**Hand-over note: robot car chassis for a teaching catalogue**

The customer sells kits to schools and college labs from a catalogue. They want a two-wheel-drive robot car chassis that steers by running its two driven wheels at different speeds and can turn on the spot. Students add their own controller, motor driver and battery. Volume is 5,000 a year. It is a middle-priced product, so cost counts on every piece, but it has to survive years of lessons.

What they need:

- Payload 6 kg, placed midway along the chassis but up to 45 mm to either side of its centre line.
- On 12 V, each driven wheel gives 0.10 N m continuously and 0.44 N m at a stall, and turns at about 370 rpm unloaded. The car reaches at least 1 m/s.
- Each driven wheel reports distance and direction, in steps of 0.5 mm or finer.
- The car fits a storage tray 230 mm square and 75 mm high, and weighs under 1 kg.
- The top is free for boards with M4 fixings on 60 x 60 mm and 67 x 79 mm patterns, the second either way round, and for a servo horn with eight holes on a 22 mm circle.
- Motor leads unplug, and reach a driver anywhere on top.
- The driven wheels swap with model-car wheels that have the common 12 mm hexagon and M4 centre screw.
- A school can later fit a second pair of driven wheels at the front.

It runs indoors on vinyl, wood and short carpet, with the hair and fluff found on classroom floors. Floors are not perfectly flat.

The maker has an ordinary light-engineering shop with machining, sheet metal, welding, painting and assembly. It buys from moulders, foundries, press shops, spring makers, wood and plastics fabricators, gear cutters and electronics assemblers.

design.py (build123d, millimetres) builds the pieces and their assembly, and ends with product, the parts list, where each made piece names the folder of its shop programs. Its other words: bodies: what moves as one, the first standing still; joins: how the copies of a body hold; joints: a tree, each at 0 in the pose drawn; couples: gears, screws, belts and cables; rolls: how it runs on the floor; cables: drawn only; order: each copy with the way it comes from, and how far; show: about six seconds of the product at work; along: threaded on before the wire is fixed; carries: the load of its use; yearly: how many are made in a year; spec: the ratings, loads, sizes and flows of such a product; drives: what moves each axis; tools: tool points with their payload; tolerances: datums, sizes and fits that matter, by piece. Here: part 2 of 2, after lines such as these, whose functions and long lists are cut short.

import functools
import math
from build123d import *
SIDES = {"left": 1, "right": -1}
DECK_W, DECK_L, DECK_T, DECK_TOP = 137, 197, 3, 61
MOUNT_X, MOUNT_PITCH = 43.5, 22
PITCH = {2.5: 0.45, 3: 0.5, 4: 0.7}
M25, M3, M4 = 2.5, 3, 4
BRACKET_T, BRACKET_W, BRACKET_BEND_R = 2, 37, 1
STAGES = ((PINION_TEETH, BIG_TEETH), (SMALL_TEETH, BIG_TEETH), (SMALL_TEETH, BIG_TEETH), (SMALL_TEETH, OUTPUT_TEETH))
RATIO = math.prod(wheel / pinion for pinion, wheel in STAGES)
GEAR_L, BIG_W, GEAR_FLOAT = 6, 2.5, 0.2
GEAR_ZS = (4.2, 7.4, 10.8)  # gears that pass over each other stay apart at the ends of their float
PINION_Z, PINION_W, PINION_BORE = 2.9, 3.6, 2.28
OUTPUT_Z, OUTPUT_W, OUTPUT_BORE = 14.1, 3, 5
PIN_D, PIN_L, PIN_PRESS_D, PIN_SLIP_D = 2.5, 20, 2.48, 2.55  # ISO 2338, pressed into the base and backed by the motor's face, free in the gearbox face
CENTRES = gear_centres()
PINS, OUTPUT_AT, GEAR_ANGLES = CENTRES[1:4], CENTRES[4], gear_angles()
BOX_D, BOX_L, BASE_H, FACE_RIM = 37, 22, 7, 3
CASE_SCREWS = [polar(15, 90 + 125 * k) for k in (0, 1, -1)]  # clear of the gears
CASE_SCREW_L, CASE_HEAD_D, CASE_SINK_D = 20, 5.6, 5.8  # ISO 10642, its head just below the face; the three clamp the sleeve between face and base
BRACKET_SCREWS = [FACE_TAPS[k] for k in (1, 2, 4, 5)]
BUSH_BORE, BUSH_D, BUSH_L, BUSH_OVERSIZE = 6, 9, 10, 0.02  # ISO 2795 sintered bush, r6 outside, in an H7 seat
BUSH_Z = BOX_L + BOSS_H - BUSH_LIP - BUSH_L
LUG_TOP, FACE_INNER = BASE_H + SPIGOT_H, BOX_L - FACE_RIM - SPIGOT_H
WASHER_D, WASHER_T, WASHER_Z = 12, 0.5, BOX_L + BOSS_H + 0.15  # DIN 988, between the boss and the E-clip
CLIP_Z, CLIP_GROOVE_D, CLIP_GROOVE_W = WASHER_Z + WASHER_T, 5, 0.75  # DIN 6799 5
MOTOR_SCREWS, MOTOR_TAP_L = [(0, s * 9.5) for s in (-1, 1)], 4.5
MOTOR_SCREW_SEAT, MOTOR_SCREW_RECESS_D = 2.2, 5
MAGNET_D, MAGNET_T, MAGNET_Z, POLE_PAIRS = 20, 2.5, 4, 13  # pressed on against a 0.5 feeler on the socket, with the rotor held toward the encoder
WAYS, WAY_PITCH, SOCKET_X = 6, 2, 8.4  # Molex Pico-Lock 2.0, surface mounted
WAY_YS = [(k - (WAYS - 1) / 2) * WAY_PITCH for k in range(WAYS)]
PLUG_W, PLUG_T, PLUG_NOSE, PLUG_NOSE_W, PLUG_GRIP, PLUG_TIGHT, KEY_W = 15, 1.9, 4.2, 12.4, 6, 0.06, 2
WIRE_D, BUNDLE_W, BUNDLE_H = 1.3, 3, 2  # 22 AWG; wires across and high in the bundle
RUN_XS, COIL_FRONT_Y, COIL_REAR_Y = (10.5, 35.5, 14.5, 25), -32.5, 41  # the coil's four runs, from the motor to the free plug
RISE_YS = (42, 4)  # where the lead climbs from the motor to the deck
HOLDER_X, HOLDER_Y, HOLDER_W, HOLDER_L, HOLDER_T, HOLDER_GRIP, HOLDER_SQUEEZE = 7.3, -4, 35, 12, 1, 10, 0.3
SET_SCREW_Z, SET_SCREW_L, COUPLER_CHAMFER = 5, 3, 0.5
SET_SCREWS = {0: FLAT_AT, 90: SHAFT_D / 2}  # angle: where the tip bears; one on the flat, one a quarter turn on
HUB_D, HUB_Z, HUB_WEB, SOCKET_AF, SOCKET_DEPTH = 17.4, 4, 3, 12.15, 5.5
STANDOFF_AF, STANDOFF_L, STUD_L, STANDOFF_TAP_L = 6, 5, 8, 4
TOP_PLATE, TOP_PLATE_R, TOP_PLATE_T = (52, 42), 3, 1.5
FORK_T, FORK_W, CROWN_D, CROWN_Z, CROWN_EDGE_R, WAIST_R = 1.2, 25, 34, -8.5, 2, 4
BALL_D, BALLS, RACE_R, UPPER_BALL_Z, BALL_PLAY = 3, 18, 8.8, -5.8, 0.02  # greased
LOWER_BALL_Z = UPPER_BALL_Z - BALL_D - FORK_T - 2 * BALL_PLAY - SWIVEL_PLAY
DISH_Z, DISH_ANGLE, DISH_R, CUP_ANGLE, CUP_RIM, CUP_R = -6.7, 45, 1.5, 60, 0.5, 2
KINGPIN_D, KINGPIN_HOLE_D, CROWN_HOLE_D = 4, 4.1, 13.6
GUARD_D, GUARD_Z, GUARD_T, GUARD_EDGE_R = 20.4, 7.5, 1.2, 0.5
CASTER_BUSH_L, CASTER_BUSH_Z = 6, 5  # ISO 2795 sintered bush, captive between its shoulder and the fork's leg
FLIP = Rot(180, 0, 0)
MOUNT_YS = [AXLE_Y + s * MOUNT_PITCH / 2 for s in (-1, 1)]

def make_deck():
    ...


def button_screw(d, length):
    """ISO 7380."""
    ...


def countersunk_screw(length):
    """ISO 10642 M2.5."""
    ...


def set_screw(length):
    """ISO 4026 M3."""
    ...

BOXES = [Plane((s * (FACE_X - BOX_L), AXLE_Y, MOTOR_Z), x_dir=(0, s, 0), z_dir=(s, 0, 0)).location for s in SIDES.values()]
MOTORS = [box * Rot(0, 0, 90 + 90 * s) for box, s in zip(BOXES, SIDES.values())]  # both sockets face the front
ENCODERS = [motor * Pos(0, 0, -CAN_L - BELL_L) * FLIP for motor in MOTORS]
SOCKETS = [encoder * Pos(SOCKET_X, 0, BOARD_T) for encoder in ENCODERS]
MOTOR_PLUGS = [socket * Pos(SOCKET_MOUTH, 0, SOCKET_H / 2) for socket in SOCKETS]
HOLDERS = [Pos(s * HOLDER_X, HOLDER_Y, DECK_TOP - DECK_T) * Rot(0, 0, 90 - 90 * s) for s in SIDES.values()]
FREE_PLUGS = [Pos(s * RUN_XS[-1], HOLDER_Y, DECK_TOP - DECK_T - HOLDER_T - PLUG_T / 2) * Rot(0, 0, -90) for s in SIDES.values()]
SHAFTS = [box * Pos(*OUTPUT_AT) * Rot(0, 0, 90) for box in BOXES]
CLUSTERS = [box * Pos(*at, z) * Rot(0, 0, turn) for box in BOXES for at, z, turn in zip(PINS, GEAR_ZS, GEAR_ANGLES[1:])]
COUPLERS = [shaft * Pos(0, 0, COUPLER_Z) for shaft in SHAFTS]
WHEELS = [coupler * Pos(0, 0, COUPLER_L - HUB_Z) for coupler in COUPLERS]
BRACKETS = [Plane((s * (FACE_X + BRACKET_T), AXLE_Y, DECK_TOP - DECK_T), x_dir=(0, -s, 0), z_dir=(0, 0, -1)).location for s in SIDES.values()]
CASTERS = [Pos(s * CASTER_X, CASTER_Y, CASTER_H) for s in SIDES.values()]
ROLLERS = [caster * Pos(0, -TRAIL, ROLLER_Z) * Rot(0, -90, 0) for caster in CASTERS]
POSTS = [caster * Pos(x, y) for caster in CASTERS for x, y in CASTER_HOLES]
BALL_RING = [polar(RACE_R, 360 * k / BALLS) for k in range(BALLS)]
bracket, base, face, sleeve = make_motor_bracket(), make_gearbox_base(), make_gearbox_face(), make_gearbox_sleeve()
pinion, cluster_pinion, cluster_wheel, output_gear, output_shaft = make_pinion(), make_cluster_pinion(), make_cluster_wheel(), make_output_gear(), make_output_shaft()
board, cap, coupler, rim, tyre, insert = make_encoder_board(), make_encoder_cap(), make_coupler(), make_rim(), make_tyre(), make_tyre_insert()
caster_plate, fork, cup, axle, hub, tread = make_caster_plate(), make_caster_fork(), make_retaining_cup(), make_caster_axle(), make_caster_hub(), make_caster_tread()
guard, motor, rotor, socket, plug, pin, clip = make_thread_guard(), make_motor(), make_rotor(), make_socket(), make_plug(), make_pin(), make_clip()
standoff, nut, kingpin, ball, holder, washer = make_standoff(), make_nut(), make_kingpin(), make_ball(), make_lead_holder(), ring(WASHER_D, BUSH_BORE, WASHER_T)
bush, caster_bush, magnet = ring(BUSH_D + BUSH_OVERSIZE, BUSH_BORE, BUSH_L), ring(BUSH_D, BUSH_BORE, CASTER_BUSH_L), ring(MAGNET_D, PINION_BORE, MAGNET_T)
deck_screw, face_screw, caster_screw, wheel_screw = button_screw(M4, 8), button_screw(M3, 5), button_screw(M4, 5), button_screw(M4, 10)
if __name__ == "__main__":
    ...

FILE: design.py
    motor_screw, case_screw, grub = button_screw(M25, 6), countersunk_screw(CASE_SCREW_L), set_screw(SET_SCREW_L)
    assembly = Compound(children=[
        Pos(0, 0, DECK_TOP - DECK_T) * make_deck(),  # Deck-1
        *[place * bracket for place in BRACKETS],  # Motor bracket
        *[Pos(s * MOUNT_X, y, DECK_TOP) * deck_screw for s in SIDES.values() for y in MOUNT_YS],  # Bracket screw
        *[box * Pos(x, y, BOX_L + BRACKET_T) * face_screw for box in BOXES for x, y in BRACKET_SCREWS],  # Face screw
        *[box * base for box in BOXES],  # Gearbox base
        *[box * face for box in BOXES],  # Gearbox face
        *[box * Pos(0, 0, BASE_H) * sleeve for box in BOXES],  # Gearbox sleeve
        *[box * Pos(x, y, BOX_L - (CASE_SINK_D - CASE_HEAD_D) / 2) * case_screw for box in BOXES for x, y in CASE_SCREWS],  # Case screw
        *[box * Pos(x, y) * pin for box in BOXES for x, y in PINS],  # Gear pin
        *[box * Pos(0, 0, PINION_Z) * pinion for box in BOXES],  # Pinion
        *[place * cluster_pinion for place in CLUSTERS],  # Cluster pinion
        *[place * cluster_wheel for place in CLUSTERS],  # Cluster wheel
        *[box * Pos(*OUTPUT_AT, OUTPUT_Z) * Rot(0, 0, GEAR_ANGLES[-1]) * output_gear for box in BOXES],  # Output gear
        *[shaft * output_shaft for shaft in SHAFTS],  # Output shaft
        *[shaft * Pos(0, 0, BUSH_Z) * bush for shaft in SHAFTS],  # Output bush
        *[shaft * Pos(0, 0, WASHER_Z) * washer for shaft in SHAFTS],  # Thrust washer
        *[shaft * Pos(0, 0, CLIP_Z) * clip for shaft in SHAFTS],  # E-clip
        *[place * motor for place in MOTORS],  # Motor
        *[place * rotor for place in MOTORS],  # Rotor
        *[box * Pos(x, y, MOTOR_SCREW_SEAT) * motor_screw for box in BOXES for x, y in MOTOR_SCREWS],  # Motor screw
        *[place * board for place in ENCODERS],  # Encoder board
        *[place * Pos(0, 0, MAGNET_Z) * magnet for place in ENCODERS],  # Encoder magnet
        *[place * cap for place in ENCODERS],  # Encoder cap
        *[place * socket for place in SOCKETS],  # Socket
        *[place * plug for place in MOTOR_PLUGS],  # Motor plug
        *[place * plug for place in FREE_PLUGS],  # Driver plug
        *[place * holder for place in HOLDERS],  # Lead holder
        *[place * coupler for place in COUPLERS],  # Coupler
        *[place * Rot(0, 0, angle) * Pos(tip + SET_SCREW_L, 0, SET_SCREW_Z) * Rot(0, 90, 0) * grub for place in COUPLERS for angle, tip in SET_SCREWS.items()],  # Set screw
        *[place * rim for place in WHEELS],  # Rim
        *[place * insert for place in WHEELS],  # Tyre insert
        *[place * Rot(90 + 90 * s, 0, 0) * tyre for place, s in zip(WHEELS, SIDES.values())],  # Tyre
        *[place * Pos(0, 0, HUB_Z + HUB_WEB) * wheel_screw for place in WHEELS],  # Wheel screw
        *[place * caster_plate for place in CASTERS],  # Caster plate
        *[place * fork for place in CASTERS],  # Caster fork
        *[place * cup for place in CASTERS],  # Retaining cup
        *[place * Pos(0, 0, DISH_Z + TOP_PLATE_T) * kingpin for place in CASTERS],  # Kingpin
        *[place * Pos(x, y, z) * ball for place in CASTERS for z in (LOWER_BALL_Z, UPPER_BALL_Z) for x, y in BALL_RING],  # Ball
        *[place * axle for place in ROLLERS],  # Caster axle
        *[place * hub for place in ROLLERS],  # Caster hub
        *[place * tread for place in ROLLERS],  # Caster tread
        *[place * Rot(turn, 0, 0) * Pos(0, 0, CASTER_BUSH_Z) * caster_bush for place in ROLLERS for turn in (0, 180)],  # Caster bush
        *[place * Rot(turn, 0, 0) * Pos(0, 0, GUARD_Z) * guard for place in ROLLERS for turn in (0, 180)],  # Thread guard
        *[place * standoff for place in POSTS],  # Standoff
        *[place * Pos(0, 0, -TOP_PLATE_T) * FLIP * caster_screw for place in POSTS],  # Caster screw
        *[place * Pos(0, 0, STANDOFF_L + DECK_T) * nut for place in POSTS],  # Standoff nut
    ])


# ---------------------------------------------------------------- product
def point(place, x=0, y=0, z=0):
    return list((place * Pos(x, y, z)).position)


def copies(piece, side, each=1):
    """The copies of a piece that belong to one side (0 left, 1 right)."""
    return [f"{piece}-{side * each + k + 1}" for k in range(each)]


def put(names, way=None, travel=30):
    return {"put": names, "from": list(way), "travel": travel} if way else {"put": names}


def thread(male, d, start, end):
    return {"male": male, "d": d, "pitch": PITCH[d], "from": start, "to": end}


def made(material, finish, **more):
    return {"material": material, "finish": finish, **more}


def lead_wire(side, s, way):
    """One wire, from its way in the motor plug round the coil to the same way in the driver plug."""
    column, layer = divmod(way if s < 0 else WAYS - 1 - way, BUNDLE_H)
    aside, lift = (column - (BUNDLE_W - 1) / 2) * WIRE_D, ((BUNDLE_H - 1) / 2 - layer) * WIRE_D
    z, first = DECK_TOP - DECK_T - HOLDER_T - BUNDLE_H * WIRE_D / 2 + lift, s * (RUN_XS[0] + aside)
    start = point(MOTOR_PLUGS[side], PLUG_GRIP, WAY_YS[way])
    path = [(start, FRONT), ((first, RISE_YS[0], start[2]), FRONT), ((first, RISE_YS[1], z), FRONT)]
    for a, b, y in zip(RUN_XS, RUN_XS[1:], (COIL_FRONT_Y, COIL_REAR_Y, COIL_FRONT_Y)):
        middle, radius, on = (a + b) / 2, abs(b - a) / 2 - aside, math.copysign(1, y)
        path += [((s * (middle + on * radius), y, z), (0, on, 0)), ((s * middle, y + on * radius, z), (-s * on, 0, 0)), ((s * (middle - on * radius), y, z), (0, -on, 0))]
    path.append((point(FREE_PLUGS[side], PLUG_GRIP, WAY_YS[way]), (0, 1, 0)))
    return {"d": WIRE_D, "finish": f"{WIRE_COLOURS[way]} plastic", "through": [["frame", list(at), list(direction)] for at, direction in path]}


# The motor has 3.75 ohm, 10.7 mN m an ampere and 0.1 A of idle current. Through four stages of 90% each, its rated 0.65 A gives 0.108 N m at 300 rpm, and a stall 0.6 N m.
MOTOR_RPM = 10400
MOTOR_NAME = f"brushed DC motor 3525, 12 V 5 W, {MOTOR_RPM} rpm, 0.65 A and 5.9 mN m rated, 3.2 A stalled, shaft at both ends"
PLUG = {"bought": "Molex Pico-Lock 2.0 plug 205341-0206, 4.5 A a way, crimped on the six-way lead", "material": "PA6", "finish": "black plastic", "grams": 0.4}
MADE = {
    "Deck": made("aluminium 5052-H32", "#2a2a2e paint"),  # under 6 kg it sags 0.35 mm, at 37 MPa
    "Motor bracket": made("steel DC01", "black paint"),
    "Gearbox base": made("aluminium A380", "aluminium", threads=[thread(False, M25, [x, y, LUG_TOP], [x, y, 0]) for x, y in CASE_SCREWS]),
    "Gearbox face": made("aluminium A380", "aluminium"),
    "Gearbox sleeve": made("steel DC01", "zinc steel"),
    "Pinion": made("brass C360", "brass"),
    "Cluster pinion": made("phosphor bronze", "bronze"),
    "Cluster wheel": made("sintered steel", "steel"),
    "Output gear": made("sintered steel", "steel"),
    "Output shaft": made("steel C45", "steel"),
    "Encoder board": made("FR4", "green plastic"),
    "Encoder cap": made("TPE", "black rubber"),
    "Coupler": made("brass C360", "brass"),
    "Rim": made("ABS", "black plastic"),
    "Tyre insert": made("foam", "dark grey foam"),
    "Tyre": made("rubber NR", "black rubber"),
    "Caster plate": made("steel DC01", "zinc steel"),
    "Caster fork": made("steel DC01", "zinc steel"),
    "Retaining cup": made("steel DC01", "zinc steel"),
    "Caster axle": made("cold-heading steel C10C", "zinc steel", set=True),
    "Caster hub": made("PP", "#c4beb6 plastic"),
    "Thread guard": made("PP", "#6b4f3d plastic"),
    "Caster tread": made("TPE", "#4a4642 rubber"),
}
BOUGHT = {
    "Motor": {"bought": MOTOR_NAME, "material": "steel", "finish": "zinc steel", "grams": 58, "threads": [thread(False, M25, [x, y, 0], [x, y, -MOTOR_TAP_L]) for x, y in MOTOR_SCREWS]},
    "Rotor": {"bought": MOTOR_NAME, "material": "steel", "finish": "copper", "grams": 24},
    "Encoder magnet": {"bought": f"anisotropic bonded ferrite encoder ring magnet {MAGNET_D} x {MAGNET_T}, {POLE_PAIRS} pole pairs, Br 250 mT", "material": "ferrite", "finish": "dark grey plastic", "grams": 2.8},
    "Socket": {"bought": "Molex Pico-Lock 2.0 socket 205338-0006, 4.5 A a way", "material": "PA6", "finish": "black plastic", "grams": 0.5},
    "Motor plug": PLUG,
    "Driver plug": PLUG,
    "Lead holder": {"bought": f"self-adhesive nylon flat-cable clip {HOLDER_W} x {HOLDER_L}", "material": "PA6", "finish": "black plastic", "grams": 1, "flexible": True},
    "Thrust washer": {"bought": f"shim washer DIN 988 {BUSH_BORE}x{WASHER_D}x{WASHER_T}", "material": "spring steel", "finish": "steel", "grams": 0.3},
    "Output bush": {"bought": f"sintered bronze bush ISO 2795 {BUSH_BORE}x{BUSH_D}x{BUSH_L}", "material": "sintered bronze", "finish": "bronze", "grams": 2.4},
    "Caster bush": {"bought": f"sintered bronze bush ISO 2795 {BUSH_BORE}x{BUSH_D}x{CASTER_BUSH_L}", "material": "sintered bronze", "finish": "bronze", "grams": 1.4},
    "Standoff": {"bought": f"brass hexagon standoff M4 x {STANDOFF_L} + {STUD_L}, male-female, with locking patch on the stud", "material": "brass", "finish": "brass", "grams": 1.7,
                 "threads": [thread(False, M4, [0, 0, 0], [0, 0, STANDOFF_TAP_L]), thread(True, M4, [0, 0, STANDOFF_L], [0, 0, STANDOFF_L + STUD_L])]},
    "Standoff nut": {"bought": "ISO4032 M4", "finish": "blackened steel"},
    "Bracket screw": {"bought": "ISO7380 M4x8 with locking patch", "finish": "blackened steel"},
    "Face screw": {"bought": "ISO7380 M3x5 with locking patch", "finish": "blackened steel"},
    "Caster screw": {"bought": "ISO7380 M4x5 with locking patch", "finish": "blackened steel"},
    "Wheel screw": {"bought": "ISO7380 M4x10 with locking patch", "finish": "blackened steel"},
    "Motor screw": {"bought": "ISO7380 M2.5x6 with locking patch"},
    "Case screw": {"bought": f"ISO10642 M2.5x{CASE_SCREW_L} with locking patch"},
    "Set screw": {"bought": f"ISO4026 M3x{SET_SCREW_L} with locking patch", "finish": "blackened steel"},
    "Gear pin": {"bought": f"ISO2338 {PIN_D}x{PIN_L}"},
    "E-clip": {"bought": f"DIN6799 {CLIP_GROOVE_D}"},
    "Kingpin": {"bought": f"RIVET {KINGPIN_D}x{TOP_PLATE_T + FORK_T}", "finish": "zinc steel"},
    "Ball": {"bought": f"BALL {BALL_D}"},
}

RATED_NM, STALL_NM, FREE_RPM, PAYLOAD_KG = 0.10, 0.44, round(MOTOR_RPM / RATIO, -1), 6
UP, DOWN, FRONT, ACROSS = (0, 0, 1), (0, 0, -1), (0, -1, 0), [1, 0, 0]
WIRE_COLOURS = ("red", "blue", "yellow", "green", "black", "white")
bodies, joins, joints, couples, drives, cables, order = {"frame": ["Deck-1"]}, [], [], [], [], [], [put(["Deck-1"])]

for n, (side, s) in enumerate(SIDES.items()):
    one = lambda piece: f"{piece}-{n + 1}"
    pinions, wheels, pins = (copies(piece, n, len(PINS)) for piece in ("Cluster pinion", "Cluster wheel", "Gear pin"))
    bushes, guards, balls = copies("Caster bush", n, 2), copies("Thread guard", n, 2), copies("Ball", n, 2 * BALLS)
    out, inward = (s, 0, 0), (-s, 0, 0)
    train = [f"{side} rotor", *[f"{side} gear {k}" for k in (1, 2, 3)], f"{side} wheel"]
    clusters = dict(zip(train[1:], map(list, zip(pinions, wheels))))
    meshes = list(map(list, zip([one("Pinion"), *pinions], [*wheels, one("Output gear")])))

    bodies[train[-1]] = [*map(one, ("Output shaft", "Output gear", "Thrust washer", "E-clip", "Coupler", "Rim", "Tyre insert", "Tyre", "Wheel screw")), *copies("Set screw", n, 2)]
    bodies[train[0]] = [one("Rotor"), one("Pinion"), one("Encoder magnet")]
    bodies.update(clusters)
    bodies[f"{side} fork"] = [one("Caster fork"), one("Caster axle")]
    bodies[f"{side} caster wheel"] = [one("Caster hub"), one("Caster tread"), *bushes, *guards]

    joins += [[one(a), one(b), how] for a, b, how in (
        ("Pinion", "Rotor", "press"), ("Encoder magnet", "Rotor", "press"), ("Output gear", "Output shaft", "press"), ("Output bush", "Gearbox face", "press"),
        ("Encoder board", "Motor", "solder"), ("Socket", "Encoder board", "solder"), ("Caster tread", "Caster hub", "overmould"), ("Caster axle", "Caster fork", "stake"),
        ("Motor plug", "Socket", "press"),  # held by its contacts and its side latches, and pulled out by hand
        ("Driver plug", "Lead holder", "clamp"),
        ("Tyre", "Rim", "press"),  # stretched on by hand, its beads wedged in the rim's grooves
    )]
    joins.append([one("Lead holder"), "Deck-1", "glue"])
    joins += [[name, one("Gearbox base"), "press"] for name in pins] + [[name, one("Caster hub"), "press"] for name in bushes] + [[*pair, "press"] for pair in clusters.values()]

    joints += [{"name": name, "type": "hinge", "on": "frame", "moves": name, "at": point(BOXES[n], *at, z), "axis": ACROSS}
               for name, at, z in zip(train, CENTRES, (0, *[z + GEAR_L / 2 for z in GEAR_ZS], BOX_L))][::-1]
    joints += [{"name": f"{side} swivel", "type": "hinge", "on": "frame", "moves": f"{side} fork", "at": point(CASTERS[n], z=UPPER_BALL_Z), "axis": list(UP)},
               {"name": f"{side} caster wheel", "type": "hinge", "on": f"{side} fork", "moves": f"{side} caster wheel", "at": point(ROLLERS[n]), "axis": ACROSS}]
    couples += [{"follows": train[k], "drive": train[k + 1], "ratio": -wheel / pinion_teeth, "between": meshes[k]} for k, (pinion_teeth, wheel) in enumerate(STAGES)][::-1]
    drives.append({"joint": train[-1], "by": [one("Motor"), one("Rotor")], "rated": RATED_NM, "peak": STALL_NM, "speed": FREE_RPM * 6, "brake": False})

    cables += [lead_wire(n, s, way) for way in range(WAYS)]

    order += [
        {"group": f"{side} encoder", "steps": [put([one("Encoder board")]), put([one("Socket")], inward)]},
        {"group": f"{side} base", "steps": [put([one("Gearbox base")]), put(pins, out)]},
        *[{"group": name, "steps": [put(pair[:1]), put(pair[1:], inward)]} for name, pair in clusters.items()],
        {"group": f"{side} shaft", "steps": [put([one("Output shaft")]), put([one("Output gear")], inward)]},
        {"group": f"{side} face", "steps": [put([one("Gearbox face")]), put([one("Output bush")], inward), put([f"@{side} shaft"], inward, 40), put([one("Thrust washer")], out), put([one("E-clip")], DOWN)]},
        {"group": f"{side} drive", "steps": [
            put([one("Motor"), one("Rotor")]), put([one("Pinion")], out), put([f"@{side} base"], out), put(copies("Motor screw", n, 2), out),
            *[put([f"@{name}"], out) for name in clusters], put([one("Gearbox sleeve")], out), put([f"@{side} face"], out), put(copies("Case screw", n, 3), out),
            put([f"@{side} encoder"], inward), put([one("Encoder magnet")], inward), put([one("Encoder cap")], inward), put([one("Motor plug")], FRONT),
            put([one("Motor bracket")], out, 50), put(copies("Face screw", n, 4), out), put([one("Coupler")], out),
            put(copies("Set screw", n, 2)[:1], UP), put(copies("Set screw", n, 2)[1:], (0, -s, 0))]},
        put([f"@{side} drive"], DOWN, 60), put(copies("Bracket screw", n, 2), UP),
        put([one("Lead holder")], DOWN), put([one("Driver plug")], FRONT, 20),  # the plug comes crimped on the motor plug's lead
        {"group": f"{side} caster wheel", "steps": [put([one("Caster hub")]), put([one("Caster tread")], out),  # the tread is moulded in place
                                                    *[put([pair[k]], (way, 0, 0)) for pair in (bushes, guards) for k, way in enumerate((-1, 1))]]},
        {"group": f"{side} caster", "steps": [
            put([one("Retaining cup")]), *[put(balls[k:BALLS:2], UP) for k in (0, 1)], put([one("Caster fork")], UP, 50), *[put(balls[BALLS + k::2], UP) for k in (0, 1)],
            put([one("Caster plate")], UP), put([one("Kingpin")], UP),
            put(copies("Standoff", n, 4), UP), put(copies("Caster screw", n, 4), DOWN, 50), put([f"@{side} caster wheel"], DOWN, 40), put([one("Caster axle")], (-1, 0, 0), 40)]},
        put([f"@{side} caster"], DOWN), put(copies("Standoff nut", n, 4), UP),
        {"group": f"{side} wheel", "steps": [put([one("Rim")]), put([one("Tyre insert")], out), put([one("Tyre")], out)]},
        put([f"@{side} wheel"], out), put([one("Wheel screw")], out),
    ]

product = {
    "name": "Two-wheel-drive robot car chassis with two casters",
    "yearly": 5000,
    "pieces": {**{name: {"folder": name.lower().replace(" ", "_"), **piece} for name, piece in MADE.items()}, **BOUGHT},
    "bodies": bodies,
    "joins": joins,
    "joints": joints,
    "couples": couples,
    "drives": drives,
    "tools": [{"on": "Deck-1", "at": [0, 0, DECK_TOP], "payload_kg": PAYLOAD_KG}],
    "rolls": {"along": [0, 1, 0], "wheels": [[f"{side} {joint}", f"{piece}-{n + 1}"] for joint, piece in (("wheel", "Tyre"), ("caster wheel", "Caster tread")) for n, side in enumerate(SIDES)]},
    # The kit has no driver or battery. Each 35 cm lead joins way 1 to way 1 and so on, and ends in a keyed plug that is parked in its holder under the deck.
    # The builder draws the plug out and passes it up through the deck's window to a two-channel driver, which has the power switch; the holder keeps the first run and takes any pull.
    # Motor rail: 12 V from that driver's bridge, 0.65 A rated and 3.2 A in a stall, on ways 1 (red) and 6 (white), through the encoder board to the motor's tabs.
    # Contacts and 22 AWG wires carry 4.5 A for good. A resettable fuse on the board (holds 1.1 A, trips at 2 A) passes starts and reversals, and cuts off a held stall in seconds.
    # Encoder rail: 5 V, 10 mA from the driver's regulator, on ways 2 (blue) and 5 (black). Channels A and B go to its counter inputs on ways 3 (yellow) and 4 (green).
    # There is no brake, fan or stop button.
    "cables": cables,
    "order": order,
    "show": [{"move": {"roll": 300}, "seconds": 2}, {"move": {"left swivel": 180, "right swivel": -180}, "seconds": 1},
             {"move": {"roll": 0}, "seconds": 2}, {"move": {"left swivel": 0, "right swivel": 0}, "seconds": 1}],
    # The pinion's bore is held close, since its press fit alone carries the motor's torque
    "tolerances": {"Pinion": {"features": [{"at": [0, 0, PINION_W / 2], "size": "H6", "ra": 0.8}]}},
    "carries": [{"on": ["Deck-1"], "newtons": 60}],
    "spec": {"grams": 800, "volts": 12},
}
